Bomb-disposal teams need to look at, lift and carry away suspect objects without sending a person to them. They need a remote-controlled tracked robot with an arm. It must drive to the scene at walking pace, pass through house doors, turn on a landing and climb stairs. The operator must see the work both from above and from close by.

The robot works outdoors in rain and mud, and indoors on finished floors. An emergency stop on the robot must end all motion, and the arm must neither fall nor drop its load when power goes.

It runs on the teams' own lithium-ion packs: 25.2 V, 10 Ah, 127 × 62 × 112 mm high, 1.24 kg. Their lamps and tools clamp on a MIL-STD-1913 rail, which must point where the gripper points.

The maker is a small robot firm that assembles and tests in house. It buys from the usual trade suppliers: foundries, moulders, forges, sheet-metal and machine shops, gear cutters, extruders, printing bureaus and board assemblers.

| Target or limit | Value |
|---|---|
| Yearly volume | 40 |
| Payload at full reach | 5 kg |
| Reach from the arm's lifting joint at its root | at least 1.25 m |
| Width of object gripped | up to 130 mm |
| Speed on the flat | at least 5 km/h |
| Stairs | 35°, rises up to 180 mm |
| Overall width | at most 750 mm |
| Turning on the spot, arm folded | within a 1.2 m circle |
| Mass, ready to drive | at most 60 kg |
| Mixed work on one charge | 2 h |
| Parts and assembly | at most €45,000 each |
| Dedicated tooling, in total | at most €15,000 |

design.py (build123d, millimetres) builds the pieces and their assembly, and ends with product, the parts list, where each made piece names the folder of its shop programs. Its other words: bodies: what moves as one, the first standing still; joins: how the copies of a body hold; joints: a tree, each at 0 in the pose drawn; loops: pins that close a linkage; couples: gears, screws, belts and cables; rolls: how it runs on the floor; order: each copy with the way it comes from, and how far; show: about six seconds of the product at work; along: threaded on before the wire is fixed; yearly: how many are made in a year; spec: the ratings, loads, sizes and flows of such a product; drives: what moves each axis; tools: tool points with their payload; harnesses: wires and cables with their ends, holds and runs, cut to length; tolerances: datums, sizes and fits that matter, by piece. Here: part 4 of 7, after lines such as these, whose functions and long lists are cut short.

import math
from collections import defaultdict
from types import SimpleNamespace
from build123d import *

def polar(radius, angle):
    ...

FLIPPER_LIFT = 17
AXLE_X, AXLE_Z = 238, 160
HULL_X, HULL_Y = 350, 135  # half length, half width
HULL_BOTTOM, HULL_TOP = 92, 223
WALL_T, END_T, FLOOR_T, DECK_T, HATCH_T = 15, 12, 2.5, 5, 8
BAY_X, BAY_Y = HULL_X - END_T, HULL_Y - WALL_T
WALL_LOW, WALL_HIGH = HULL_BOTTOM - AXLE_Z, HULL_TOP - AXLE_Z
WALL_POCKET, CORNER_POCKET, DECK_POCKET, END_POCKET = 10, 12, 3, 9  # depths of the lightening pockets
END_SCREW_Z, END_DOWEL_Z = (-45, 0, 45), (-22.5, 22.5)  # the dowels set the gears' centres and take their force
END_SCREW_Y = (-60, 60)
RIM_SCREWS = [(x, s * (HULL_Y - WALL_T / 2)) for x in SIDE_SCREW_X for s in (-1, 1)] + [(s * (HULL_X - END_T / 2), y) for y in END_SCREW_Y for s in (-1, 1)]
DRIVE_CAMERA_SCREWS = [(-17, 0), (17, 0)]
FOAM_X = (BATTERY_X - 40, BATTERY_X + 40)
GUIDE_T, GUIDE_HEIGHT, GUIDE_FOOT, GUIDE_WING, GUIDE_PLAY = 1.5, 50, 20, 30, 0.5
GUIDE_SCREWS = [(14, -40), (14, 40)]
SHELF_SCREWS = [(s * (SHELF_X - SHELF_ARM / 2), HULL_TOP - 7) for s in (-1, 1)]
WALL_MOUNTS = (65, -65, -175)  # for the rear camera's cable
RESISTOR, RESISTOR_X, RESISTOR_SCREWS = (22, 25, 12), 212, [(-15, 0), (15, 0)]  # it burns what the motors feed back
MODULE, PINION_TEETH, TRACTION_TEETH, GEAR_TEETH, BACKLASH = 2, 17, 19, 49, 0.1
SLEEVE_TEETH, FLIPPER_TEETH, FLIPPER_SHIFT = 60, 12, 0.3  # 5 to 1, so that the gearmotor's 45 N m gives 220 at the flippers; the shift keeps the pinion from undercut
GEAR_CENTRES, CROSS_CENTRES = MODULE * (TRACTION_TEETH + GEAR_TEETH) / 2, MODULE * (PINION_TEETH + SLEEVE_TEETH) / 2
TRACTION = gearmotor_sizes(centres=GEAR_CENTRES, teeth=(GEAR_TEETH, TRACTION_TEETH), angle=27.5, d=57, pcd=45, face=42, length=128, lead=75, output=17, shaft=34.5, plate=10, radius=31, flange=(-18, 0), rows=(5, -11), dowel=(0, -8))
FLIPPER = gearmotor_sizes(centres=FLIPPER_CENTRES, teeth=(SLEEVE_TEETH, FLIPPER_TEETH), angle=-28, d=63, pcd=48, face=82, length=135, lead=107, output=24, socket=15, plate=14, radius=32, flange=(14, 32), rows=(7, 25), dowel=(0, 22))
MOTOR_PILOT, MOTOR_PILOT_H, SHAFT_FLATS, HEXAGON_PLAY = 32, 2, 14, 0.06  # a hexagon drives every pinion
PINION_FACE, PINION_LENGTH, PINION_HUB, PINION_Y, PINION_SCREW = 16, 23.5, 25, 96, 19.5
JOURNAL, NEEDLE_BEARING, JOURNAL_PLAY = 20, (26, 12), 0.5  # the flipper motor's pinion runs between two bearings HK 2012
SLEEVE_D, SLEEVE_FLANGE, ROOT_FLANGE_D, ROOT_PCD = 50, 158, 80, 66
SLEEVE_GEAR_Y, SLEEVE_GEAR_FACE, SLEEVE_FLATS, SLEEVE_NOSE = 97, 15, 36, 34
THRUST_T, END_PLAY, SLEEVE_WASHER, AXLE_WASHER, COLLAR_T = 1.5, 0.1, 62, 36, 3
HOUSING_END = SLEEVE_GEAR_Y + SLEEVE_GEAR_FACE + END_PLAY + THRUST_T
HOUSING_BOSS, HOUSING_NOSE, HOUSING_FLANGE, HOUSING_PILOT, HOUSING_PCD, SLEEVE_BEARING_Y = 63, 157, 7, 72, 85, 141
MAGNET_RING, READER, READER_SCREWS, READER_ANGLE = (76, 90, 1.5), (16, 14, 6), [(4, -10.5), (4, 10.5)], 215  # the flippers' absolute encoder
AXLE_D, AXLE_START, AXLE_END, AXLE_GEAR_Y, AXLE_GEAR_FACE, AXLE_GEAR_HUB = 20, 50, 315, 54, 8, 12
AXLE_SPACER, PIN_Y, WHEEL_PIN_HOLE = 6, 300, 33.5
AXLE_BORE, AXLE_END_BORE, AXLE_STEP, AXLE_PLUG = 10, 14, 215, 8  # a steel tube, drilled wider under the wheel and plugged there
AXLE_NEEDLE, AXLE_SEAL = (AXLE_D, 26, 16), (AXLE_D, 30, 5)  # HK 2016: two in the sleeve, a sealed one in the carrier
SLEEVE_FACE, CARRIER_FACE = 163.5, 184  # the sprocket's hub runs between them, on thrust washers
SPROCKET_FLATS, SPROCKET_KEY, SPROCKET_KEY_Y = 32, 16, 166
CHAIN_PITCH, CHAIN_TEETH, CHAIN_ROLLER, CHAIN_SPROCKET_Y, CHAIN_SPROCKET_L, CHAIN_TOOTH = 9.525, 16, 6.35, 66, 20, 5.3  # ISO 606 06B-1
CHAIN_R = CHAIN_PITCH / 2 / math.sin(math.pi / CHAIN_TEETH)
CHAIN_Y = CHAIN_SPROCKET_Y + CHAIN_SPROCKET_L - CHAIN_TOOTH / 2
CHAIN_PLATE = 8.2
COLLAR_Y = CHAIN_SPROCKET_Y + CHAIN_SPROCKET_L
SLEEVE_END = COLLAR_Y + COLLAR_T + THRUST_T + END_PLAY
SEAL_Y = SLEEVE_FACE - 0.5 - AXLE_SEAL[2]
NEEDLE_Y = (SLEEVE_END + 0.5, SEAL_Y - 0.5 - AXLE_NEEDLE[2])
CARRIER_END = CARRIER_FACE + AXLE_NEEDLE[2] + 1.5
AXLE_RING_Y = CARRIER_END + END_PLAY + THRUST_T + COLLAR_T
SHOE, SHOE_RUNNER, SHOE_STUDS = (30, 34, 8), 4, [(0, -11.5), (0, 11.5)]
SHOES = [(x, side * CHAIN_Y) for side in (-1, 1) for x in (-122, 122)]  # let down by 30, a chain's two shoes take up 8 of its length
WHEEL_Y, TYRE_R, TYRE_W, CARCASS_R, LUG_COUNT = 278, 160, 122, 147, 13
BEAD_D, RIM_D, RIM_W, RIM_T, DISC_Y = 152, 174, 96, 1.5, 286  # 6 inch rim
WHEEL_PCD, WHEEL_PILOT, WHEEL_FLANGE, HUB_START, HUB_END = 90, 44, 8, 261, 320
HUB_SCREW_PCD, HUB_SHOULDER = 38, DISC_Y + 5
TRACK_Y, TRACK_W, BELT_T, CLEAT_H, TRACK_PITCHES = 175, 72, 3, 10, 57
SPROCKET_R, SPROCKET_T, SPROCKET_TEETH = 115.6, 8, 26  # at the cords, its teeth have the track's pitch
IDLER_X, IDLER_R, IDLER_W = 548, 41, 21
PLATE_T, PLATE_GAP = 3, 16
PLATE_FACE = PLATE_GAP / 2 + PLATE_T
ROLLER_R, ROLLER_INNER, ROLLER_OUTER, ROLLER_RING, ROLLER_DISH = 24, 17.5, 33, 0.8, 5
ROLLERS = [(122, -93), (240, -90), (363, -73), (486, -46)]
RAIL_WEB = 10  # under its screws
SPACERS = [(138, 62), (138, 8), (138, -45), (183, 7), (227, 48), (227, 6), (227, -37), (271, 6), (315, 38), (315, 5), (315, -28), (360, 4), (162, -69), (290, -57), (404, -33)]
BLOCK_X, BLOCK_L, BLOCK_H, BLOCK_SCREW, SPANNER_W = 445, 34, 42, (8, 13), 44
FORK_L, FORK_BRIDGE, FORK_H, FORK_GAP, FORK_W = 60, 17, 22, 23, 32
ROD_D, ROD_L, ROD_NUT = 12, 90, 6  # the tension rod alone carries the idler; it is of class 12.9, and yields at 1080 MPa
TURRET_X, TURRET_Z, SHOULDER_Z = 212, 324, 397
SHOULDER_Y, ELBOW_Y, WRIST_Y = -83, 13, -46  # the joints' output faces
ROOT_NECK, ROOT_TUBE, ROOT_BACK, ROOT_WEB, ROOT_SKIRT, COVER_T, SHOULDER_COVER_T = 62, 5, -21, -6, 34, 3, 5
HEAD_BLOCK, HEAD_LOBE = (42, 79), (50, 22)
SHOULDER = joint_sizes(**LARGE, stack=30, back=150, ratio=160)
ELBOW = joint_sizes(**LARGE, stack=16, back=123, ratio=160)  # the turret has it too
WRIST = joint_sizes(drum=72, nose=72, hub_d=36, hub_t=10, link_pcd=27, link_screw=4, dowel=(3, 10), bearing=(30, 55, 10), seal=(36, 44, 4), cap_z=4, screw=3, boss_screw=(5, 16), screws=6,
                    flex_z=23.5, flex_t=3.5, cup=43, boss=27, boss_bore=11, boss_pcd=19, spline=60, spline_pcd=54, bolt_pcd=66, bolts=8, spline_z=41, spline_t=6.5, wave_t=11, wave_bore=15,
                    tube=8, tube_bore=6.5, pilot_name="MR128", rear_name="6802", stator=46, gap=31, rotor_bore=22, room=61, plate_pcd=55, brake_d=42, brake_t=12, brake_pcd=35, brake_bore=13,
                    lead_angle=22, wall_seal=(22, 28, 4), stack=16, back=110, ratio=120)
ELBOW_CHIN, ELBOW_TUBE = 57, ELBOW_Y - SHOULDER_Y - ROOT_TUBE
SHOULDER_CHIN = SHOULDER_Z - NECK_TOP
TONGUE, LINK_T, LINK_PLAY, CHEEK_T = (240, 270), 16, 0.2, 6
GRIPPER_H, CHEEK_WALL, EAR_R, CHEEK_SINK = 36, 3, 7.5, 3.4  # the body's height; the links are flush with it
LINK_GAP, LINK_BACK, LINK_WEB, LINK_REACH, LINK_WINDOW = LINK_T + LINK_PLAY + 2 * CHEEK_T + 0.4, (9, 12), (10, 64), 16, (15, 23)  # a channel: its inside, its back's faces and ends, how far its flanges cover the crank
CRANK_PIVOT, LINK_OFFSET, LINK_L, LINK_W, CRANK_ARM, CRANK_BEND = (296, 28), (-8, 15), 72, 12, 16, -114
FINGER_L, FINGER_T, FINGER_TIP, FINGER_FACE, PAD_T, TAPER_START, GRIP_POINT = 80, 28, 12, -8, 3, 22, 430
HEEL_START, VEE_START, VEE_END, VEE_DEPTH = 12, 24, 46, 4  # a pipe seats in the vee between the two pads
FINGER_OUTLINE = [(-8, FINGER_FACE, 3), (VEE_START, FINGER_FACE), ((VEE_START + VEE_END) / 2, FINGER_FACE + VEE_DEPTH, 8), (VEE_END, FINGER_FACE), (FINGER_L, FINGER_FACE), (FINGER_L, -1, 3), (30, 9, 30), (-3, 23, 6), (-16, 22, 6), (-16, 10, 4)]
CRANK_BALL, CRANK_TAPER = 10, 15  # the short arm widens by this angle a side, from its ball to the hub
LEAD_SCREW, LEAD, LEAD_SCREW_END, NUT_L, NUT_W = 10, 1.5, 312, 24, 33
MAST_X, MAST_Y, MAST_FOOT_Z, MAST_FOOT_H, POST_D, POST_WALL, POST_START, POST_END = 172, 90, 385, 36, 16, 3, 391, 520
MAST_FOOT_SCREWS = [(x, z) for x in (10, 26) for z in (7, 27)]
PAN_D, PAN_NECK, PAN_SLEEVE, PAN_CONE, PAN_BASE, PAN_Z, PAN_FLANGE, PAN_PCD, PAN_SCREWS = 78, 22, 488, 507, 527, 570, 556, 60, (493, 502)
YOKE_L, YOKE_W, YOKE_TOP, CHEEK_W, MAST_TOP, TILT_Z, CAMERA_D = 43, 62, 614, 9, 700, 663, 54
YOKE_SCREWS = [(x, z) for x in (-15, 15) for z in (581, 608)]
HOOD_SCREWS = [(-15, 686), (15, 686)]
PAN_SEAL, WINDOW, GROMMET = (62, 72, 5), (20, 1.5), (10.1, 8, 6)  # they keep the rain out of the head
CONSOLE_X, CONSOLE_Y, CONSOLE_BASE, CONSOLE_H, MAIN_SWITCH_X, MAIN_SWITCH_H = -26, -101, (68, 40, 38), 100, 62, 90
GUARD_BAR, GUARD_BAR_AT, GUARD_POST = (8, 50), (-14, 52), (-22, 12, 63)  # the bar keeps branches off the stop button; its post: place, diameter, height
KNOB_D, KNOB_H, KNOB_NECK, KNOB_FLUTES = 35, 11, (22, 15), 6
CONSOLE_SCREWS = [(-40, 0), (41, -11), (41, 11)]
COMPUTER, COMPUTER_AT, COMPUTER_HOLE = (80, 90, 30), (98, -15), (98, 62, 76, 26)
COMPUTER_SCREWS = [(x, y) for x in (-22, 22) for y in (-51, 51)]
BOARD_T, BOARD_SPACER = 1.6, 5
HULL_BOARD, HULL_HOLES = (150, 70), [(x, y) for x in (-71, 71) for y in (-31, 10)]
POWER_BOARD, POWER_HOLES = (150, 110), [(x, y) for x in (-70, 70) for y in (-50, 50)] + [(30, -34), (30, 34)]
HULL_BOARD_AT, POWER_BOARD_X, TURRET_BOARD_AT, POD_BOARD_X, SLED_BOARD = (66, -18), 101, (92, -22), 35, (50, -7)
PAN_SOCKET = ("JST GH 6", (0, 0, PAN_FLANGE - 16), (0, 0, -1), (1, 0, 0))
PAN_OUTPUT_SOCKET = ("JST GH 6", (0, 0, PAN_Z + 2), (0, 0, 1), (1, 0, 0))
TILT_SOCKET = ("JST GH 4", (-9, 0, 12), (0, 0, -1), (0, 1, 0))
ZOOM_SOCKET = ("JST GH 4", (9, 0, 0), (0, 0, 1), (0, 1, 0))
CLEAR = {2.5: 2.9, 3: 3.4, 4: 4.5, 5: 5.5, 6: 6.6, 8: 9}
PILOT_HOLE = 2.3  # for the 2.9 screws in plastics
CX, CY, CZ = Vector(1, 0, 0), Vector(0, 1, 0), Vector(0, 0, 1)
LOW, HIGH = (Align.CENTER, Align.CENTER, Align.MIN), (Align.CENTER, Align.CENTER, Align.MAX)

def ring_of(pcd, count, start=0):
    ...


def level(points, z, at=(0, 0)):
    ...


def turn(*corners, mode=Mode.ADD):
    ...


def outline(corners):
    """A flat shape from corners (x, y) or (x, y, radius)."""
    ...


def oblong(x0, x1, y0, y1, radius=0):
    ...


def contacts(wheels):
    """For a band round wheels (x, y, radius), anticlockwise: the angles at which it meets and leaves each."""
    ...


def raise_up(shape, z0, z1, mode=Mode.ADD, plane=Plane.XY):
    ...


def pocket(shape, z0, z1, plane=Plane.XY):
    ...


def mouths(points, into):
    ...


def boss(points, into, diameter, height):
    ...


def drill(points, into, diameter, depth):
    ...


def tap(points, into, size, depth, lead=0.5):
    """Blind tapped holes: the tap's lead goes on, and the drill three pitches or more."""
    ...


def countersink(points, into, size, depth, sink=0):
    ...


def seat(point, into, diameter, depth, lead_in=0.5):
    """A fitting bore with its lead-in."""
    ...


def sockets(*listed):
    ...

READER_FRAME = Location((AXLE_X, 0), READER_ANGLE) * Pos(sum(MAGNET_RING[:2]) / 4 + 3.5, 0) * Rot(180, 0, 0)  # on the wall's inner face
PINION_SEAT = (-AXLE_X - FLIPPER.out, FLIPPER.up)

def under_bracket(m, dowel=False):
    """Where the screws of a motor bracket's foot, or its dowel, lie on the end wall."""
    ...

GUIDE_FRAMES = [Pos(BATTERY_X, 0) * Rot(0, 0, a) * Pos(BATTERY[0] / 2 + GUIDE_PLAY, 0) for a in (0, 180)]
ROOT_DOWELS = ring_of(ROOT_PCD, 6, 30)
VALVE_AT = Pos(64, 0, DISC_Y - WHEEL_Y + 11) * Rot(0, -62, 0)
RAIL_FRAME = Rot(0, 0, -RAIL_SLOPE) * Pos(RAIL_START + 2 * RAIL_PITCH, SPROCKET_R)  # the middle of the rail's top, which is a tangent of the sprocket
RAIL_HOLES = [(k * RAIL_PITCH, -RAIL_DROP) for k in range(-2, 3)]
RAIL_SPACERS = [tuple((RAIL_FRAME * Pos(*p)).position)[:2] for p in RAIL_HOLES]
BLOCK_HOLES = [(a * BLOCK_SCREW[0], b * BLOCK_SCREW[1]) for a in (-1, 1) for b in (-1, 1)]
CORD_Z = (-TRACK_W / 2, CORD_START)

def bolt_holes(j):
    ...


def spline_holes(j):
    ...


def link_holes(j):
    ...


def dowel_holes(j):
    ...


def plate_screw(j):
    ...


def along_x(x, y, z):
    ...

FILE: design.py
def make_gripper_crank():
    """The ball on its short arm lies in a slot of the nut. The screw's peak thrust, 6.5 kN, bends that arm by 145 MPa."""
    root = Vector(polar(LINK_W / 2, 90 - CRANK_TAPER))
    tip = root + polar(CRANK_ARM, -CRANK_TAPER)
    with BuildPart() as crank:
        with BuildSketch() as plan:
            with Locations((LINK_L / 2, 0)):
                SlotCenterToCenter(LINK_L, LINK_W)
            add(Rot(0, 0, CRANK_BEND) * outline([(root.X, -root.Y), (tip.X, -tip.Y), (tip.X, tip.Y), (root.X, root.Y)]))
            with Locations(polar(CRANK_ARM, CRANK_BEND)):
                Circle(CRANK_BALL / 2)
            fillet(plan.vertices().filter_by(lambda v: LINK_W / 2 + 0.01 < math.hypot(v.X, v.Y) < CRANK_ARM), 2.1)
        extrude(amount=LINK_T / 2, both=True)
        drill(level([(0, 0), (LINK_L, 0)], LINK_T / 2), -CZ, 6.05, LINK_T)
    return crank.part


def make_gripper_link():
    """A channel that straddles body and finger, and covers the crank; y points to its back."""
    (inner, outer), half = LINK_BACK, LINK_GAP / 2
    with BuildPart() as link:
        raise_up(outline([(-outer, outer, outer), (-outer, -7, 10), (10, -LINK_REACH, 10), (LINK_L + outer, -LINK_REACH, 14), (LINK_L + outer, outer, outer)]), -GRIPPER_H / 2, GRIPPER_H / 2)
        pocket(oblong(-2 * outer, LINK_L + 2 * outer, -2 * LINK_REACH, inner), -half, half)
        for x0, x1 in ((-2 * outer, LINK_WEB[0]), (LINK_WEB[1], LINK_L + 2 * outer)):
            pocket(oblong(x0, x1, -half, half, 3.2), -outer, 0, Plane.XZ)
        pocket(oblong(*LINK_WINDOW, -9, 9, 3.2), -outer, 0, Plane.XZ)
        drill(level([(0, 0), (LINK_L, 0)], GRIPPER_H / 2), -CZ, 6.05, GRIPPER_H)
    return link.part


def finger_taper():
    side = [(-20, FINGER_T / 2), (TAPER_START, FINGER_T / 2), (FINGER_L, FINGER_TIP / 2)]
    return outline([(x, -y) for x, y in side] + side[::-1])


def make_finger():
    """Its origin is the crank's pin; y points away from the other finger."""
    with BuildPart() as finger:
        raise_up(outline(FINGER_OUTLINE), -FINGER_T / 2, FINGER_T / 2)
        raise_up(finger_taper(), -30, 30, Mode.INTERSECT, Plane.XZ)
        pocket(oblong(-40, 11, -(LINK_T + LINK_PLAY) / 2, (LINK_T + LINK_PLAY) / 2, 4.2), -30, 30, Plane.XZ)
        drill(level([(0, 0), LINK_OFFSET], FINGER_T / 2), -CZ, 5.98, FINGER_T)
    return finger.part


def rubber_pad(start, end):
    with BuildPart() as pad:
        raise_up(finger_taper(), 0, PAD_T)
        raise_up(oblong(start, end, -FINGER_T, FINGER_T), 0, PAD_T, Mode.INTERSECT)
    return pad.part


def make_finger_pad():
    return rubber_pad(VEE_END, FINGER_L)


def make_heel_pad():
    return rubber_pad(HEEL_START, VEE_START)

def make_grip_nut():
    """x along the screw; the cheeks keep it from turning. The slots' lips are chamfered to clear the cranks' necks."""
    slot = CRANK_BALL / 2 + 0.05
    with BuildPart() as nut:
        raise_up(oblong(-NUT_L / 2, NUT_L / 2, -NUT_W / 2, NUT_W / 2, 2), -LINK_T / 2, LINK_T / 2)
        for side in (-1, 1):
            pocket(oblong(-slot, slot, side * 6.6, side * NUT_W, 4.2), -LINK_T / 2, LINK_T / 2)
        chamfer(nut.edges().filter_by(Axis.Z).filter_by(lambda edge: abs(edge.center().X) < slot + 0.01 and abs(edge.center().Y) > NUT_W / 2 - 0.01), 0.5)
        drill([(-NUT_L / 2, 0, 0)], CX, LEAD_SCREW, NUT_L)
    return nut.part


# ================================================================ camera mast: z is the height above the floor
MAST_FOOT_FACE = SHOULDER_Y + SHOULDER.back + SHOULDER_COVER_T - MAST_Y
MAST_GUIDE = (-17, 0)
MAST_SET_SCREWS = [(0, 14, MAST_FOOT_Z + z) for z in (13, 28)]


def make_mast_foot():
    top = MAST_FOOT_Z + MAST_FOOT_H
    with BuildPart() as foot:
        raise_up(outline([(-24, MAST_FOOT_FACE, 3), (33, MAST_FOOT_FACE, 3), (33, -6, 4), (12, 14, 6), (-24, 14, 6)]), MAST_FOOT_Z, top)
        seat((0, 0, top), -CZ, POST_D + 0.1, top - POST_START)
        drill([(0, 0, top)], -CZ, 8, MAST_FOOT_H)
        drill([(*MAST_GUIDE, top)], -CZ, 5, MAST_FOOT_H)
        drill(MAST_SET_SCREWS, -CY, 5, 8)
        tap([(x, MAST_FOOT_FACE, MAST_FOOT_Z + z) for x, z in MAST_FOOT_SCREWS], CY, 5, 8.5)
    return foot.part


def make_mast_post():
    with BuildPart() as post:
        turn((POST_D - 2 * POST_WALL, POST_START), (POST_D, POST_START), (POST_D, POST_END), (POST_D - 2 * POST_WALL, POST_END))
        drill([(0, -POST_D / 2, z) for z in PAN_SCREWS], CY, 3, 4)
    return post.part


def make_pan_housing():
    top = PAN_Z - 1
    with BuildPart() as housing:
        turn((POST_D + 0.3, PAN_SLEEVE, 0.5), (PAN_NECK, PAN_SLEEVE, 0.8), (PAN_NECK, PAN_CONE), (42, PAN_CONE, 2), (51, PAN_BASE), (PAN_D, PAN_BASE, 2), (PAN_D, top, 0.8), (PAN_SEAL[1] - 0.08, top, 0.5), (PAN_SEAL[1] - 0.08, top - PAN_SEAL[2]),
             (PAN_D - 8, top - PAN_SEAL[2]), (PAN_D - 8, PAN_BASE + 3), (44, PAN_BASE + 3), (41, POST_END + 2), (11, POST_END + 2),
             (11, POST_END), (POST_D + 0.3, POST_END))
        raise_up(oblong(-PAN_D / 2 - 17, -PAN_D / 2 + 3, -20, 14, 3), PAN_BASE + 3, top)  # the box at its rear
        pocket(oblong(-PAN_D / 2 - 14, -PAN_D / 2 + 8, -17, 11, 2), PAN_BASE + 6, top - PAN_SEAL[2] - 2)
        boss(level(ring_of(PAN_PCD, 3), PAN_BASE + 2), CZ, 8, PAN_FLANGE - PAN_BASE - 2)
        drill(level(ring_of(PAN_PCD, 3), PAN_FLANGE), -CZ, PILOT_HOLE, 9)
        drill([(0, -PAN_NECK / 2, z) for z in PAN_SCREWS], CY, CLEAR[3], 4)
    return housing.part


def make_pan_drive_case():
    with BuildPart() as case:
        turn((0, PAN_FLANGE - 16), (50, PAN_FLANGE - 16, 1), (50, PAN_FLANGE), (PAN_PCD + 8, PAN_FLANGE), (PAN_PCD + 8, PAN_FLANGE + 3), (50, PAN_FLANGE + 3), (50, PAN_Z - 6), (20.1, PAN_Z - 6), (20.1, PAN_FLANGE - 4), (0, PAN_FLANGE - 4))
        drill(level(ring_of(PAN_PCD, 3), PAN_FLANGE), CZ, CLEAR[3], 3)
        sockets(PAN_SOCKET)
    return case.part


PAN_OUTPUT_SCREWS = ring_of(30, 2)


def make_pan_drive_output():
    with BuildPart() as output:
        turn((0, PAN_FLANGE - 3.9), (20, PAN_FLANGE - 3.9), (20, PAN_Z - 5.9), (38, PAN_Z - 5.9), (38, PAN_Z), (16, PAN_Z), (16, PAN_Z + 2, 0.5), (0, PAN_Z + 2))
        drill(level(PAN_OUTPUT_SCREWS, PAN_Z), -CZ, 3, 5.5)
        sockets(PAN_OUTPUT_SOCKET)
    return output.part


def make_yoke_base():
    """Its skirt runs in the pan housing's seal. The room over the drive's socket opens only to the cheek that the tilt drive's lead comes down in."""
    with BuildPart() as base:
        turn((PAN_SEAL[0] - 6, PAN_Z - 7), (PAN_SEAL[0], PAN_Z - 7, 0.8), (PAN_SEAL[0], PAN_Z), (PAN_SEAL[0] - 6, PAN_Z))
        boss([(0, 0, PAN_Z)], CZ, PAN_D, 4)
        raise_up(outline([(-YOKE_L / 2, PAN_Z + 1), (YOKE_L / 2 + 1, PAN_Z + 1), (YOKE_L / 2 + 1, YOKE_TOP - 8), (YOKE_L / 2 - 7, YOKE_TOP), (-YOKE_L / 2, YOKE_TOP)]), -YOKE_W / 2, YOKE_W / 2, plane=Plane.XZ)
        drill([(0, 0, PAN_Z)], CZ, 16.3, 5)
        pocket(oblong(-8, 8, -YOKE_W / 2 - 1, YOKE_W / 2 - 3), PAN_Z + 4, YOKE_TOP - GROMMET[1])
        drill(level(PAN_OUTPUT_SCREWS, PAN_Z), CZ, CLEAR[3], 5)
        drill(level(PAN_OUTPUT_SCREWS, YOKE_TOP), -CZ, 7, YOKE_TOP - PAN_Z - 5)
        for side in (-1, 1):
            drill([(x, side * YOKE_W / 2, z) for x, z in YOKE_SCREWS], -side * CY, PILOT_HOLE, 9)
    return base.part


def make_yoke_cheek():
    """y is the height; the groove in its inner face, z = 0, takes the tilt axis and the wires."""
    with BuildPart() as cheek:
        raise_up(oblong(-YOKE_L / 2, YOKE_L / 2, PAN_Z + 4, MAST_TOP - 6, 2), 0, CHEEK_W)
        pocket(oblong(-GROMMET[0] / 2, GROMMET[0] / 2, PAN_Z + 18, TILT_Z + 10, 4.2), 0, GROMMET[2])
        drill([(0, TILT_Z, 0)] + level(YOKE_SCREWS, 0), CZ, CLEAR[3], CHEEK_W)
        drill(level(HOOD_SCREWS, 0), CZ, 3, CHEEK_W)
    return cheek.part


def make_grommet():
    """It fills the cheek's groove round the lead, and is split to go on."""
    width, height, depth = GROMMET
    with BuildPart() as grommet:
        raise_up(oblong(-width / 2, width / 2, YOKE_TOP - height, YOKE_TOP), 0, depth)
        drill([(0, YOKE_TOP, depth / 2)], -CY, 2.4, height)
    return grommet.part


def make_camera_hood():
    wide, under = YOKE_W / 2 + CHEEK_W, MAST_TOP - 6
    with BuildPart() as hood:
        raise_up(oblong(-42, 28, -wide - 2.5, wide + 2.5, 4), under - 14, MAST_TOP)
        raise_up(oblong(-42, -YOKE_L / 2 - 1, -wide, wide, 4), under - 50, under)
        chamfer(hood.edges().group_by(Axis.Z)[-1], 2)
        pocket(oblong(-YOKE_L / 2 - 0.3, 30, -wide, wide), under - 50, under)
        pocket(oblong(-39, 0, -wide + 3, wide - 3), under - 50, under)
        drill([(x, wide + 2.5, z) for x, z in HOOD_SCREWS], -CY, CLEAR[3], 2 * wide + 5)
    return hood.part


SHELL_SCREWS, ZOOM_SCREWS, SHELL_FRONT, LENS_Z = ring_of(44, 2, 90), [(-10, 0), (14, 0)], 24, -11


def make_camera_shell():
    """z is the tilt axis, x the line of sight."""
    with BuildPart() as shell:
        turn((0, -30), (CAMERA_D, -30, 1.5), (CAMERA_D, 25), (0, 25))
        pocket(oblong(SHELL_FRONT, 30, -20, 20), -27, 6)
        pocket(oblong(-19, 21.5, -11.5, 11.5, 1), -22, 25)
        drill([(0, 0, 25)], -CZ, 34, 26)
        drill([(SHELL_FRONT, 0, LENS_Z)], -CX, 17, 4)
        drill([(SHELL_FRONT, 0, LENS_Z)], -CX, WINDOW[0] + 0.2, WINDOW[1])
        drill([(0, 0, -30)], CZ, 8.2, 6)
        drill(level(SHELL_SCREWS, 25), -CZ, PILOT_HOLE, 9)
        countersink(level(ZOOM_SCREWS, -30), CZ, 3, 8)
    return shell.part


def make_window():
    with BuildPart() as glass:
        Cylinder(WINDOW[0] / 2, WINDOW[1], align=LOW)
    return glass.part


def make_zoom_camera():
    with BuildPart() as camera:
        raise_up(oblong(-15, 21, -11, 11, 1), -22, 0)
        drill([(21, 0, LENS_Z)], -CX, 15, 1.5)
        drill(level(ZOOM_SCREWS, -22), CZ, 3, 6)
        sockets(ZOOM_SOCKET)
    return camera.part


def make_tilt_drive_case():
    with BuildPart() as case:
        turn((0, 12), (32, 12, 1), (32, 25), (CAMERA_D, 25), (CAMERA_D, 27.5, 0.5), (14.1, 27.5), (14.1, 17), (0, 17))
        drill(level(SHELL_SCREWS, 25), CZ, CLEAR[3], 3)
        sockets(TILT_SOCKET)
    return case.part


def make_tilt_drive_output():
    with BuildPart() as output:
        turn((0, 17.1), (14, 17.1), (14, YOKE_W / 2), (0, YOKE_W / 2))
        raise_up(oblong(-5, 5, -4.5, 4.5), YOKE_W / 2, YOKE_W / 2 + 6)
        drill([(0, 0, YOKE_W / 2 + 6)], -CZ, 3, 7)
    return output.part


def make_tilt_pin():
    """The camera's second bearing. Its shoulder stands clear of the shell, which the tilt drive locates."""
    with BuildPart() as pin:
        turn((3, -YOKE_W / 2 - 6), (10, -YOKE_W / 2 - 6, 0.4), (10, -30.8), (8, -30.8), (8, -24.5, 0.5), (3, -24.5))
    return pin.part


# ================================================================ layout, in the order of assembly
PLACES, BODIES, NAMED, MOUNTS = defaultdict(list), defaultdict(list), {}, {}
ORDER, JOINS, JOINTS, LOOPS, COUPLES, DRIVES, WHEELS = [], [], [], [], [], [], []
HERE, OVER = Location(), Rot(180, 0, 0)
SCREW_STANDARDS = {"Cap screw": "ISO4762", "Button screw": "ISO7380", "Countersunk screw": "ISO10642", "Hexagon bolt": "ISO4017", "Set screw": "ISO4026", "Tapping screw": "TAPPING", "Threaded rod": "ROD"}


def numbers(vector):
    return [round(v, 4) + 0 for v in vector]


def frame(origin, x, z):
    return Location(Plane(origin, x_dir=x, z_dir=z))


def up(z):
    return Pos(0, 0, z)


class Bench:
    """Lays pieces out in a frame of its own, on one body. A way is the vector, or the vectors, by which a piece would leave its place."""

    def __init__(self, place, body, steps):
        self.place, self.body, self.steps = place, body, steps

    def on(self, place=HERE, body=None):
        return Bench(self.place * place, body or self.body, self.steps)

    def aside(self, place=HERE, body=None):
        return Bench(self.place * place, body or self.body, [])

    def point(self, *p):
        return numbers((self.place * Pos(*p)).position)

    def vector(self, v):
        return numbers((self.place * Pos(v)).position - self.place.position)

    def copy(self, name, place=HERE):
        PLACES[name].append(self.place * place)
        BODIES[self.body].append(f"{name}-{len(PLACES[name])}")
        return BODIES[self.body][-1]

    def step(self, copies, *ways):
        if len(ways) > 1:
            self.steps.append({"put": copies, "path": [self.vector(v) for v in ways]})
        elif ways:
            self.steps.append({"put": copies, "from": self.vector(ways[0].normalized()), "travel": round(ways[0].length)})
        else:
            self.steps.append({"put": copies})
        return copies

    def put(self, name, place=HERE, *ways):
        return self.step([self.copy(name, place)], *ways)[0]

    def put_all(self, name, places, *ways):
        return self.step([self.copy(name, place) for place in places], *ways)

    def wind(self, name, place=HERE, how="wound"):
        self.steps.append({"put": [self.copy(name, place)], "in_place": how})
        return self.steps[-1]["put"][0]

    def take(self, name, group, *ways):
        self.steps.append({"group": name, "steps": group.steps})
        self.step(["@" + name], *ways)

    def screw(self, name, points, into):
        return self.put_all(name, mouths(points, into), -into * (float(name.split("x")[-1]) + 6))

    def screw_round(self, name, holes):
        for mouth, into in holes:
            self.screw(name, [mouth], into)

    def unit(self, fixed, moving, body, place, *ways):
        """A bought unit of two parts, of which the second belongs to another body."""
        return self.step([self.copy(fixed, place), self.on(HERE, body).copy(moving, place)], *ways)

    def bearing(self, size, place, inner_body, way):
        return self.unit(f"Bearing {size} outer ring", f"Bearing {size} inner ring", inner_body, place, way)

    def tie_mount(self, name, on, at, normal, along):
        place = frame(at, along, normal)
        MOUNTS[name] = (self.put("Tie mount", place, 5 * normal), self.on(place))
        join("glue", on, MOUNTS[name][0])

    def hinge(self, name, moves, **more):
        """About this frame's z."""
        JOINTS.append({"name": name, "type": "hinge", "on": self.body, "moves": moves, "at": self.point(0, 0, more.pop("z", 0)), "axis": self.vector(CZ), **more})


def join(how, first, *others):
    JOINS.extend([first, other, how] for other in others)


def in_mesh(gear, teeth, pinion_teeth, centre, z):
    """The frame of a pinion about the line through centre, turned so that it meshes with the gear in that frame."""
    x, y, _ = (gear.inverse() * Pos(centre)).position
    bearing = math.degrees(math.atan2(y, x))
    return gear * Pos(x, y, z) * Rot(0, 0, bearing + 180 + (180 + bearing * teeth) / pinion_teeth)


# ---------------------------------------------------------------- hull and drive train
ENDS, SIDES = {"front": 1, "rear": -1}, {"right": -1, "left": 1}
FLIPPER_RANGE = [-165, 130]  # a flipper is longer than the wheelbase, so it cannot pass the other axle; the controller keeps the two pairs apart
GEAR_RATIO, FLIPPER_RATIO, CROSS_RATIO = GEAR_TEETH / TRACTION_TEETH, SLEEVE_TEETH / FLIPPER_TEETH, SLEEVE_TEETH / PINION_TEETH


def corner(end, side, lift=0):
    """On a wheel's axis in the middle plane: z outward, x away from the hull."""
    along, rise = polar(1, lift)
    return frame((ENDS[end] * AXLE_X, 0, AXLE_Z), (ENDS[end] * along, 0, rise), SIDES[side] * CY)


def motor_side(end):
    """The side that this end's traction motor drives; its flipper motor works on the other."""
    return ("right", "left") if end == "front" else ("left", "right")


def lifting(end):
    """The axis about which an end's flippers rise."""
    return -ENDS[end] * CY


def set_pinion(bench, name, z):
    found = bench.put(name, up(z), 50 * CZ)
    bench.screw("Set screw M4x6", [(0, SHAFT_FLATS / 2 + 6, z + PINION_SCREW)], -CY)
    return found


def gearmotor(bench, name, m, end, side, gear):
    """A gearmotor on its bracket, with the pinion on its shaft."""
    centre = Vector(ENDS[end] * (AXLE_X + m.out), SIDES[side] * m.face, AXLE_Z + m.up)
    mount = Bench(frame(centre, ENDS[end] * CX, SIDES[side] * CY), "hull", [])
    shaft = Bench(in_mesh(gear, *m.teeth, centre, m.face), name, mount.steps)
    bracket, kind = (mount.put("Flipper bracket"), "Flipper gearmotor") if m is FLIPPER else (mount.put("Motor bracket"), "Traction gearmotor")
    join("press", bracket, mount.put("Dowel 6x16", along_x(m.foot - 8, *m.dowel), 20 * CX))
    if m is FLIPPER:
        join("press", bracket, mount.put("Needle bearing", up(MOTOR_PILOT_H), 20 * CZ))
    motor = mount.step([mount.copy(kind), shaft.copy(kind + " shaft")], -50 * CZ)
    mount.screw(f"Countersunk screw M5x{m.plate + 6}", level(ring_of(m.pcd, 4, 45), m.plate), -CZ)
    if m is FLIPPER:
        found = shaft.put("Flipper pinion", up(m.plate + JOURNAL_PLAY), 50 * CZ)
        join("glue", motor[1], found)
    else:
        found = set_pinion(shaft, "Traction pinion", m.plate + 1)
    NAMED[name] = SimpleNamespace(motor=motor, pinion=found, bench=mount)
    mount.hinge(name, name)
    bench.take(name, mount, -100 * CZ)


def hull_end(hull, end):
    wall = hull.aside(frame((ENDS[end] * BAY_X, 0, AXLE_Z), ENDS[end] * CY, ENDS[end] * CX))
    found = wall.put("End wall")
    for side in (-1, 1):
        join("press", found, *wall.put_all("Dowel 6x16", [along_x(side * BAY_Y - 8, z, END_T / 2) for z in END_DOWEL_Z], 20 * side * CX))
    NAMED[end + " camera"] = SimpleNamespace(copy=wall.put("Drive camera", up(END_T), 30 * CZ), bench=wall.on(up(END_T)))
    wall.screw("Cap screw M4x10", level(DRIVE_CAMERA_SCREWS, END_POCKET), CZ)
    traction, flipper = motor_side(end)
    gearmotor(wall, f"{traction} traction motor", TRACTION, end, traction, corner(end, traction))
    wall.screw("Button screw M6x20", level(under_bracket(TRACTION), END_T), -CZ)
    gearmotor(wall, f"{end} flipper motor", FLIPPER, end, flipper, corner(end, flipper, FLIPPER_LIFT))
    wall.screw("Button screw M6x20", level(under_bracket(FLIPPER), END_T), -CZ)
    hull.take(end + " end", wall, 150 * CZ)
    hull.screw("Button screw M4x10", [(ENDS[end] * (HULL_X - END_T / 2), y, HULL_BOTTOM - FLOOR_T) for y in END_SCREW_Y], CZ)


def corner_hub(wall, end, side):
    """Housing, flipper sleeve and wheel axle, one inside the other."""
    name = f"{end} {side}"
    hub = Bench(corner(end, side), "hull", wall.steps)
    sleeve, axle = Bench(corner(end, side, FLIPPER_LIFT), name + " flipper", wall.steps), hub.on(HERE, name + " wheel")
    housing = hub.put("Hub housing", HERE, 50 * CZ)
    hub.screw("Cap screw M5x16", level(ring_of(HOUSING_PCD, 6), HULL_Y + HOUSING_FLANGE), -CZ)
    join("press", housing, hub.put("Sleeve needle bearing", up(HOUSING_END + 0.5), -20 * CZ))
    join("press", housing, hub.bearing("6810", up(SLEEVE_BEARING_Y), sleeve.body, 30 * CZ)[0], hub.put("Seal 55x68x8", up(HOUSING_NOSE - 8), 20 * CZ))
    tube = sleeve.put("Flipper sleeve", HERE, 80 * CZ)
    join("press", tube, *sleeve.put_all("Dowel 6x8", [Pos(*p, SLEEVE_FLANGE + 1) for p in ROOT_DOWELS], 20 * CZ), sleeve.put("Needle race", up(SLEEVE_GEAR_Y + SLEEVE_GEAR_FACE), -45 * CZ))
    hub.put("Sleeve thrust washer", up(HOUSING_END - THRUST_T), -30 * CZ)
    gear, driven = sleeve.aside(up(SLEEVE_GEAR_Y)), side == motor_side(end)[0]
    found = NAMED[name] = SimpleNamespace(sleeve_gear=gear.put("Sleeve gear"))
    if driven:
        join("glue", found.sleeve_gear, gear.put("Magnet ring", up(SLEEVE_GEAR_FACE), 10 * CZ))
        sleeve.take(name + " sleeve gear", gear, -40 * CZ)
    else:
        sleeve.step([found.sleeve_gear], -40 * CZ)
    sleeve.wind(f"Retaining ring {SLEEVE_NOSE}", up(SLEEVE_GEAR_Y - 1.6))
    if driven:
        cross_shaft(hub, end)
    join("press", tube, *[sleeve.put("Axle needle bearing", up(y), way * 30 * CZ) for y, way in zip(NEEDLE_Y, (-1, 1))], sleeve.put("Seal {}x{}x{}".format(*AXLE_SEAL), up(SEAL_Y), 20 * CZ))
    found.axle = axle.put("Wheel axle", HERE, 130 * CZ)
    join("glue", found.axle, axle.put("Axle plug", up(AXLE_STEP), 110 * CZ))
    sleeve.put("Axle thrust washer", up(SLEEVE_END - THRUST_T), -50 * CZ)
    axle.put("Thrust collar", up(COLLAR_Y), -50 * CZ)
    found.chain_sprocket = axle.put("Chain sprocket", up(CHAIN_SPROCKET_Y), -50 * CZ)
    axle.put("Key 6x6x18", Pos(AXLE_D / 2 - 3.5, 0, CHAIN_SPROCKET_Y), -40 * CZ)
    if driven:
        found.axle_gear = axle.put("Axle gear", up(AXLE_GEAR_Y), -30 * CZ)
        axle.put("Key 6x6x12", Pos(AXLE_D / 2 - 3.5, 0, AXLE_GEAR_Y), -30 * CZ)
    else:
        for z in (AXLE_GEAR_Y + AXLE_SPACER, AXLE_GEAR_Y):
            axle.put("Axle spacer", up(z), -30 * CZ)
    axle.wind("Retaining ring 20", up(AXLE_GEAR_Y - 1.2))


def hull_side(hull, side):
    s = SIDES[side]
    wall = hull.aside(frame((0, s * BAY_Y, AXLE_Z), -s * CX, s * CY))
    found = NAMED[side + " wall"] = SimpleNamespace(copy=wall.put("Side wall"))
    join("press", found.copy, wall.put("Needle bearing", Pos(PINION_SEAT), -20 * CZ))
    found.reader, found.reader_bench = wall.put("Magnet reader", READER_FRAME, -20 * CZ), wall.on(READER_FRAME)
    found.reader_bench.screw("Cap screw M3x8", level(READER_SCREWS, 2), -CZ)
    for end in ENDS:
        wall.bearing("GE12", Pos(-s * ENDS[end] * (AXLE_X - CROSS_CENTRES), 0), end + " cross shaft", -20 * CZ)
        corner_hub(wall, end, side)
    for k, x in enumerate(WALL_MOUNTS if side == "left" else (), 1):
        wall.tie_mount(f"rear camera {k}", found.copy, (-x, WALL_HIGH - 7, 0), -CZ, CX)
    board = wall.on(Pos(HULL_BOARD_AT) * Rot(0, 180, 0))
    join("glue", board.put("Thermal pad", Pos(0, -20, -1), 20 * CZ), found.copy)
    found.board = board.put("Hull drive board", HERE, 30 * CZ)
    board.screw("Cap screw M3x8", level(HULL_HOLES, BOARD_T), -CZ)
    hull.take(side + " side", wall, 280 * s * CY)
    wall = hull.on(wall.place)
    wall.screw("Cap screw M5x20", [(x * (HULL_X - END_T / 2), z, WALL_T - 5) for x in (-1, 1) for z in END_SCREW_Z], -CZ)
    hull.screw("Button screw M4x10", [(x, y, HULL_BOTTOM - FLOOR_T) for x, y in RIM_SCREWS[:-4] if y * s > 0], CZ)


def cross_shaft(hub, end):
    """It ties an end's two flippers together, and goes into the hull with the wall whose axle gear lies between its pinions."""
    centre = Vector(ENDS[end] * (AXLE_X - CROSS_CENTRES), 0, AXLE_Z)
    shaft = Bench(in_mesh(corner(end, "left", FLIPPER_LIFT), SLEEVE_TEETH, PINION_TEETH, centre, 0), end + " cross shaft", [])
    shaft.put("Cross shaft")
    NAMED[shaft.body] = {"left": set_pinion(shaft, "Pinion", PINION_Y), "right": set_pinion(shaft.on(OVER), "Pinion", PINION_Y)}
    hub.take(shaft.body, shaft, -60 * CZ)


def drive_train(hull):
    """Joints, couples and drives of the wheels and flippers."""
    for end, e in ENDS.items():
        traction, driven = motor_side(end)
        axis = hull.on(frame((e * AXLE_X, 0, AXLE_Z), CX, lifting(end)))
        for side, s in SIDES.items():
            axis.hinge(f"{end} {side} flipper", f"{end} {side} flipper", z=-e * s * HULL_Y, range=FLIPPER_RANGE)
            hull.on(frame((e * AXLE_X, s * HULL_Y, AXLE_Z), CX, CY)).hinge(f"{end} {side} wheel", f"{end} {side} wheel")
        hull.on(frame((e * (AXLE_X - CROSS_CENTRES), 0, AXLE_Z), CX, lifting(end))).hinge(end + " cross shaft", end + " cross shaft")
        motor, cross, lead = NAMED[end + " flipper motor"], NAMED[end + " cross shaft"], f"{end} {driven} flipper"
        COUPLES.extend([{"follows": end + " flipper motor", "drive": lead, "ratio": FLIPPER_RATIO, "between": [motor.pinion, NAMED[f"{end} {driven}"].sleeve_gear]},
                        {"follows": end + " cross shaft", "drive": lead, "ratio": -CROSS_RATIO, "between": [cross[driven], NAMED[f"{end} {driven}"].sleeve_gear]},
                        {"follows": f"{end} {traction} flipper", "drive": end + " cross shaft", "ratio": -1 / CROSS_RATIO, "between": [NAMED[f"{end} {traction}"].sleeve_gear, cross[traction]]}])
        DRIVES.append({"joint": lead, "by": motor.motor, "rated": 220, "peak": 270, "speed": 20, "brake": True})
        motor, lead, other = NAMED[traction + " traction motor"], f"{end} {traction}", ("rear " if e > 0 else "front ") + traction
        chain = hull.wind("Chain", frame((0, SIDES[traction] * CHAIN_Y, AXLE_Z), CX, -CY))  # closed in place by its joining link
        COUPLES.extend([{"follows": traction + " traction motor", "drive": lead + " wheel", "ratio": e * GEAR_RATIO, "between": [motor.pinion, NAMED[lead].axle_gear]},
                        {"follows": other + " wheel", "drive": lead + " wheel", "between": [NAMED[other].chain_sprocket, NAMED[lead].chain_sprocket], "belt": chain}])
        DRIVES.append({"joint": lead + " wheel", "by": motor.motor, "rated": 28.4, "peak": 56.7, "speed": 698, "brake": True})


def spaced_board(bench, name, holes):
    """A board on spacers over the face z = 0."""
    bench.put_all("Board spacer", [Pos(p) for p in holes], 20 * CZ)
    board = bench.put(name, up(BOARD_SPACER), 30 * CZ)
    bench.screw("Cap screw M3x10", level(holes, BOARD_SPACER + BOARD_T), -CZ)
    return board


def chain_shoe(bench):
    """Two studs stand in the floor, sealed with threadlocker and locked by nuts; the shoe is clamped between two more on each."""
    ride = AXLE_Z - CHAIN_R + CHAIN_PLATE / 2
    join("glue", "Floor-1", *bench.screw("Threaded rod M5x70", level(SHOE_STUDS, HULL_BOTTOM - FLOOR_T), CZ))
    for z, way in ((HULL_BOTTOM, 75), (ride + SHOE_RUNNER - 4.7, 30)):
        bench.put_all("Nut M5", [Pos(*p, z) for p in SHOE_STUDS], way * CZ)
    bench.put("Chain shoe", up(ride), 30 * CZ)
    bench.put_all("Nut M5", [Pos(*p, ride + SHOE_RUNNER + SHOE[2]) for p in SHOE_STUDS], 20 * CZ)


def lower_hull(hull):
    hull.put("Floor", up(HULL_BOTTOM - FLOOR_T))
    floor = hull.on(up(HULL_BOTTOM))
    for place in GUIDE_FRAMES:
        floor.put("Battery guide", place, 30 * CZ)
        floor.on(place).screw("Button screw M3x5", level(GUIDE_SCREWS, GUIDE_T), -CZ)
    join("glue", "Floor-1", *floor.put_all("Battery pad", [Pos(x, 0) for x in FOAM_X], 80 * CZ))
    floor.put("Brake resistor", Pos(RESISTOR_X, 0), 30 * CZ)
    floor.screw("Button screw M3x5", level(RESISTOR_SCREWS, 2, (RESISTOR_X, 0)), -CZ)
    spaced_board(floor.on(Pos(POWER_BOARD_X, 0)), "Power board", POWER_HOLES)
    for end in ENDS:
        hull_end(hull, end)
    for side in SIDES:
        hull_side(hull, side)
    for at in SHOES:
        chain_shoe(hull.on(Pos(at)))
    drive_train(hull)
    for side, s in SIDES.items():
        shelf = hull.on(Rot(0, 0, 90 - 90 * s))
        NAMED[side + " shelf"] = SimpleNamespace(copy=shelf.put("Cable shelf", HERE, 50 * CZ), bench=shelf)
        shelf.screw("Button screw M4x8", [(x, BAY_Y - GUIDE_T, z) for x, z in SHELF_SCREWS], CY)


# ---------------------------------------------------------------- flippers and wheels
def idler_unit(flipper, name):
    fork, wheel = flipper.aside(Pos(IDLER_X, 0)), flipper.aside(Pos(IDLER_X, 0), name)
    idler = wheel.put("Idler")
    join("press", idler, wheel.bearing("6800", up(IDLER_W / 2 - 5), flipper.body, 20 * CZ)[0])
    wheel.on(HERE, flipper.body).put("Idler pin", HERE, -30 * CZ)
    join("press", idler, wheel.bearing("6800", up(-IDLER_W / 2), flipper.body, -20 * CZ)[0])
    fork.put("Idler fork")
    fork.take(name, wheel, 70 * CX)
    for half in (fork, fork.on(OVER)):
        half.screw("Button screw M5x12", [(0, 0, FORK_W / 2)], -CZ)
    rod_end = FORK_BRIDGE - FORK_L - 1 - ROD_L
    join("glue", fork.screw(f"Threaded rod M{ROD_D}x{ROD_L}", [(rod_end, 0, 0)], CX)[0], f"Idler fork-{len(PLACES['Idler fork'])}")
    fork.put("Thin nut M12", along_x(BLOCK_X + BLOCK_L / 2 - IDLER_X, 0, 0), -80 * CX)
    fork.hinge(name, name)
    flipper.take(name + " fork", fork, 110 * CX)
    flipper.put("Thin nut M12", along_x(BLOCK_X - BLOCK_L / 2 - ROD_NUT, 0, 0), -16 * CX, 30 * CZ)
    return idler


def fit_rail(flipper, name, side):
    rail = flipper.on(RAIL_FRAME * Rot(0, 90 - 90 * side, 0) * up(PLATE_FACE))
    rail.put(name, HERE, 30 * CZ)
    rail.screw("Button screw M5x20", level(RAIL_HOLES, RAIL_WEB), -CZ)


def flipper_and_wheel(hull, end, side):
    name, e, s = f"{end} {side}", ENDS[end], SIDES[side]
    along, rise = polar(1, FLIPPER_LIFT)
    flipper = hull.on(frame((e * AXLE_X, s * TRACK_Y, AXLE_Z), (e * along, 0, rise), lifting(end)), name + " flipper")
    sleeve, axle = hull.on(corner(end, side, FLIPPER_LIFT), flipper.body), hull.on(corner(end, side), name + " wheel")
    out = -e * s  # the way outboard, along the flipper's z
    fixings = SPACERS + [(BLOCK_X + x, y) for x, y in BLOCK_HOLES]
    plate_at = lambda way: up(way * (PLATE_GAP + PLATE_T) / 2 - PLATE_T / 2)

    inner = flipper.aside()
    inner.put("Flipper plate", plate_at(-out))
    inner.put_all("Plate spacer", [Pos(*p, -PLATE_GAP / 2) for p in SPACERS + RAIL_SPACERS], 20 * out * CZ)
    inner.put("Tension block", Pos(BLOCK_X, 0), 20 * out * CZ)
    inner.screw("Button screw M5x10", level(fixings, -out * PLATE_FACE), out * CZ)
    fit_rail(inner, "Inner rail", -out)
    inner.put_all("Roller bush", [Pos(p) for p in ROLLERS], 20 * out * CZ)
    idler = idler_unit(inner, name + " idler")
    sleeve.take(name + " inner plate", inner, 150 * CZ)
    sleeve.screw("Button screw M5x8", level(ring_of(ROOT_PCD, 6), TRACK_Y - PLATE_GAP / 2), -CZ)
    sleeve.put("Axle thrust washer", up(SLEEVE_FACE), 160 * CZ)
    axle.put(f"Key 6x6x{SPROCKET_KEY}", Pos(AXLE_D / 2 - 3.5, 0, SPROCKET_KEY_Y), 4 * CX, 30 * CZ)
    axle.put("Sprocket hub", HERE, 150 * CZ)
    sprocket = axle.put("Track sprocket", up(TRACK_Y - SPROCKET_T / 2), 150 * CZ)
    axle.wind(f"Retaining ring {SPROCKET_FLATS}", up(TRACK_Y + SPROCKET_T / 2))
    sleeve.put("Axle thrust washer", up(CARRIER_FACE - THRUST_T), 140 * CZ)

    outer = flipper.aside()
    outer.put("Flipper plate", plate_at(out))
    carrier = Bench(sleeve.place, flipper.body, outer.steps)
    join("press", carrier.put("Bearing carrier", HERE, 20 * CZ), carrier.put("Carrier needle bearing", up(CARRIER_FACE + 1), 20 * CZ))
    carrier.screw("Button screw M5x8", level(ring_of(ROOT_PCD, 3), TRACK_Y + PLATE_GAP / 2), CZ)
    sleeve.take(name + " outer plate", outer, 140 * CZ)
    sleeve.put("Axle thrust washer", up(CARRIER_END), 120 * CZ)
    axle.put("Thrust collar", up(AXLE_RING_Y - COLLAR_T), 120 * CZ)
    axle.wind("Retaining ring 20", up(AXLE_RING_Y))
    flipper.screw("Button screw M5x10", level(fixings, out * PLATE_FACE), -out * CZ)
    fit_rail(flipper, "Slide rail", out)
    rollers = []
    for k, place in enumerate(ROLLERS, 1):
        pin = flipper.on(Pos(place) * Rot(0, 90 - 90 * out, 0), f"{name} roller {k}")
        loose = pin.aside()
        shaft, first = loose.put("Roller pin"), loose.put("Roller", HERE, -80 * CZ)
        pin.take(pin.body, loose, 60 * CZ)
        rollers.append([first, pin.put("Roller", OVER, -30 * CZ)])
        join("press", shaft, *rollers[-1])
        pin.wind("Retaining ring 8", up(-ROLLER_OUTER - ROLLER_RING))
        flipper.on(Pos(place)).hinge(pin.body, pin.body)
    mould = flipper.aside()
    inserts = [mould.wind("Cord band", up(z)) for z in CORD_Z]
    track = mould.wind("Track", HERE, "poured")
    flipper.take(name + " track", mould)
    flipper.steps[-1]["in_place"] = "wound"  # an endless track, which is slipped on from the side with the idler set back
    join("overmould", track, *inserts)
    for body, wheel in [(name + " idler", idler)] + [(f"{name} roller {k}", pair[0]) for k, pair in enumerate(rollers, 1)]:
        COUPLES.append({"follows": body, "drive": axle.body, "between": [wheel, sprocket], "belt": track})

    wheel = axle.aside()
    wheel.put("Wheel hub")
    wheel.screw("Cap screw M3x6", level(ring_of(HUB_SCREW_PCD, 4, 45), HUB_SHOULDER), -CZ)
    rim = wheel.on(up(WHEEL_Y) * Rot(0, 0, 90 - 90 * e))
    tyre = Bench(frame((e * AXLE_X, s * WHEEL_Y, AXLE_Z), CX, -CY), axle.body, []).copy("Tyre")
    rim.step([rim.copy("Rim"), tyre, rim.copy("Tyre valve", VALVE_AT)], 100 * CZ)
    wheel.screw("Hexagon bolt M8x10", level(ring_of(WHEEL_PCD, 4, 45), DISC_Y), -CZ)
    axle.take(name + " wheel", wheel, 100 * CZ)
    pin = frame((0, 16, PIN_Y), CZ, CY)
    axle.put("Wheel pin", pin, 39 * CY, 60 * CZ)
    axle.wind("Pin ring", pin, "threaded")
    WHEELS.append([axle.body, tyre])


# ---------------------------------------------------------------- strain wave joints
HEAD_WALL = Vector(polar(1, contacts([(0, 0, WRIST.room / 2 + 0.3), (*HEAD_LOBE, 10.5)])[0][0]))
JOINT_MOUNTS = {"shoulder": [("shoulder in", (14, 8 - SHOULDER_CHIN, 131), CY, CX), ("shoulder out", (-16, 8 - SHOULDER_CHIN, 142), CY, CX)], "elbow": [("elbow", (8, 10 - ELBOW_CHIN, 114), CY, CX)],
                "wrist": [("wrist", HEAD_WALL * (WRIST.room / 2 + 0.3) + HEAD_WALL.cross(CZ) * 32 + 103 * CZ, -HEAD_WALL, HEAD_WALL.cross(CZ))]}

def strain_wave_joint(bench, j, name, housing, link, turned, limits, rated, peak, speed):
    """Built aside round its housing; the link's frame is turned about the joint's z. It returns the group."""
    size, length, reducer = ("Large", "Shoulder" if j is SHOULDER else "Large", "25") if j.drum > WRIST.drum else ("Small", "Small", "17")
    fixed = bench.aside()
    output, spin = fixed.on(Rot(0, 0, turned), link), fixed.on(HERE, name + " rotor")
    cap_screw = lambda size, length: f"Cap screw M{size}x{length}"
    fixed.put(size + " joint ring")
    fixed.unit(f"{size} output bearing outer ring", f"{size} output bearing inner ring", link, up(j.hub_t), -20 * CZ)
    hub = output.put(size + " joint hub", HERE, -40 * CZ)
    output.put(size + " ring nut", HERE, 50 * CZ)
    output.put("Friction shim " + reducer, HERE, 50 * CZ)
    flex = output.put("Flexspline " + reducer, HERE, 50 * CZ)
    tube = output.put(length + " cable tube", HERE, 50 * CZ)
    output.screw(cap_screw(*j.boss_screw), level(ring_of(j.boss_pcd, j.screws), j.washer_end), -CZ)
    spin.bearing(j.pilot_name, up(j.pilot_z), link, 90 * CZ)
    fixed.put("Circular spline " + reducer, HERE, 80 * CZ)

    shaft = spin.aside()
    found = shaft.put(length + " rotor shaft")
    magnets = shaft.put(length + " rotor", HERE, 60 * CZ)
    shaft.put("Key 2x2x8", Pos(j.wave_bore / 2 - 1.2, 0, j.spline_z + 1.5), 10 * CX)
    plug = spin.aside()
    wall = plug.on(HERE, fixed.body)
    join("press", wall.put(size + " grease wall"), wall.put("Seal {}x{}x{}".format(*j.wall_seal), up(j.wall_seal_z), -20 * CZ))
    wave = plug.put("Wave generator " + reducer, HERE, -20 * CZ)
    shaft.take(name + " wave generator", plug, -40 * CZ)
    join("glue", found, magnets)
    shaft.wind(f"Retaining ring {j.wave_bore}", up(j.spline_z - 1))
    fixed.take(name + " rotor", shaft, 90 * CZ)
    if not j.through_spline:
        fixed.screw(cap_screw(j.screw, 14), level(spline_holes(j), j.wall_end), -CZ)

    drum = fixed.aside()
    drum_copy = drum.put(housing)
    coils = drum.put(length + " stator", HERE, 100 * CZ)
    join("glue", drum_copy, coils)
    fixed.take(name + " drum", drum, 80 * CZ)
    fixed.put(size + " cap gasket", up(j.cap_end), -20 * CZ)
    cap = fixed.aside()
    join("press", cap.put(size + " joint cap"), cap.put("Seal {}x{}x{}".format(*j.seal), up(j.cap_z + j.seal[2]) * OVER, -20 * CZ))
    fixed.take(name + " cap", cap, -30 * CZ)
    fixed.screw(cap_screw(j.screw, 15 * j.screw), level(bolt_holes(j), j.cap_z + j.screw + 0.2), CZ)
    plate, shift = fixed.aside(), up(SHOULDER.stack - ELBOW.stack if j is SHOULDER else 0)  # the shoulder's motor is longer
    plate_copy = plate.put(size + " motor plate", shift)
    join("glue", plate_copy, plate.put("Cable bush 7", Pos(j.lead_r, 0, j.brake_z) * OVER, 10 * CZ))
    plate.put(size + " rotor shim", up(j.brake_z - 1.5), -20 * CZ)
    join("press", plate_copy, plate.bearing(j.rear_name, up(j.brake_z - 1.5 - j.rear[2]), spin.body, -20 * CZ)[0])
    fixed.take(name + " motor plate", plate, 70 * CZ)
    fixed.screw(cap_screw(plate_screw(j), 10), level(ring_of(j.plate_pcd, 4, 45), j.brake_z), -CZ)
    brake = fixed.unit(size + " brake", size + " brake disc", spin.body, shift, 70 * CZ)[0]
    encoder = fixed.step([fixed.copy(size + " encoder", shift), spin.copy(size + " encoder motor ring", shift), output.copy(size + " encoder output ring", shift)], 60 * CZ)
    join("glue", found, encoder[1])
    join("glue", tube, encoder[2])
    fixed.screw(cap_screw(3, 22 if j is WRIST else 25), level(ring_of(j.brake_pcd, 3, 60), j.end), -CZ)
    join("press", hub, *output.put_all("Dowel {}x{}".format(*j.dowel), [Pos(*p, -j.dowel[1] / 2) for p in dowel_holes(j)], -20 * CZ))
    for mount, *place in JOINT_MOUNTS.get(name, ()):
        fixed.tie_mount(mount, drum_copy, *place)

    fixed.hinge(name, link, z=j.hub_t, range=limits)
    fixed.hinge(name + " rotor", spin.body, z=j.stack_z)
    COUPLES.append({"follows": name + " rotor", "drive": name, "ratio": -j.ratio, "between": [wave, flex], "unit": True})
    DRIVES.append({"joint": name, "by": [coils, magnets], "rated": rated, "peak": peak, "speed": speed, "brake": True})
    NAMED[name] = SimpleNamespace(bench=fixed, sizes=j, stator=coils, brake=brake, encoder=encoder[0], housing=drum_copy)
    return fixed


def on_hub(link, name, j, web):
    """A link's first piece goes on its joint's hub; a bush guards the bus where it turns out of the bore."""
    found = link.put(name, HERE, -50 * CZ)
    link.screw(f"Cap screw M{j.link_screw}x{2 * web}", level(link_holes(j), -web), CZ)
    join("glue", found, link.put(f"Cable bush {j.boss_bore + 2}", up(-web), -40 * CZ))
    return found


# ---------------------------------------------------------------- deck
TURRET = frame((TURRET_X, 0, TURRET_Z), -CX, -CZ)


def wired_fittings(deck):
    """They go on, and are wired, while the deck lies on the bench."""
    computer = deck.on(Pos(COMPUTER_AT))
    computer.put("Computer", HERE, 40 * CZ)
    computer.screw("Cap screw M4x8", level(COMPUTER_SCREWS, 3), -CZ)
    console = deck.aside(Pos(CONSOLE_X, CONSOLE_Y))
    console.put("Console")
    stop, main = up(CONSOLE_BASE[2]), Pos(MAIN_SWITCH_X, 0, MAIN_SWITCH_H)
    console.put("Stop button", stop, 11 * CZ, 50 * CY)
    console.step([console.copy("Main switch", main), console.copy("Main switch knob", main * up(KNOB_NECK[1]))], 20 * CZ)
    for place in (stop, main):
        console.put("Contact block", place, -80 * CZ)
    join("glue", "Console-1", console.put("Dowel {}x{}".format(*GUARD_BAR), along_x(CONSOLE_BASE[0] / 2 - 4 - GUARD_BAR[1], *GUARD_BAR_AT), -70 * CX))
    deck.take("console", console, 40 * CZ)
    deck.screw("Button screw M4x8", level(CONSOLE_SCREWS, 4, (CONSOLE_X, CONSOLE_Y)), -CZ)
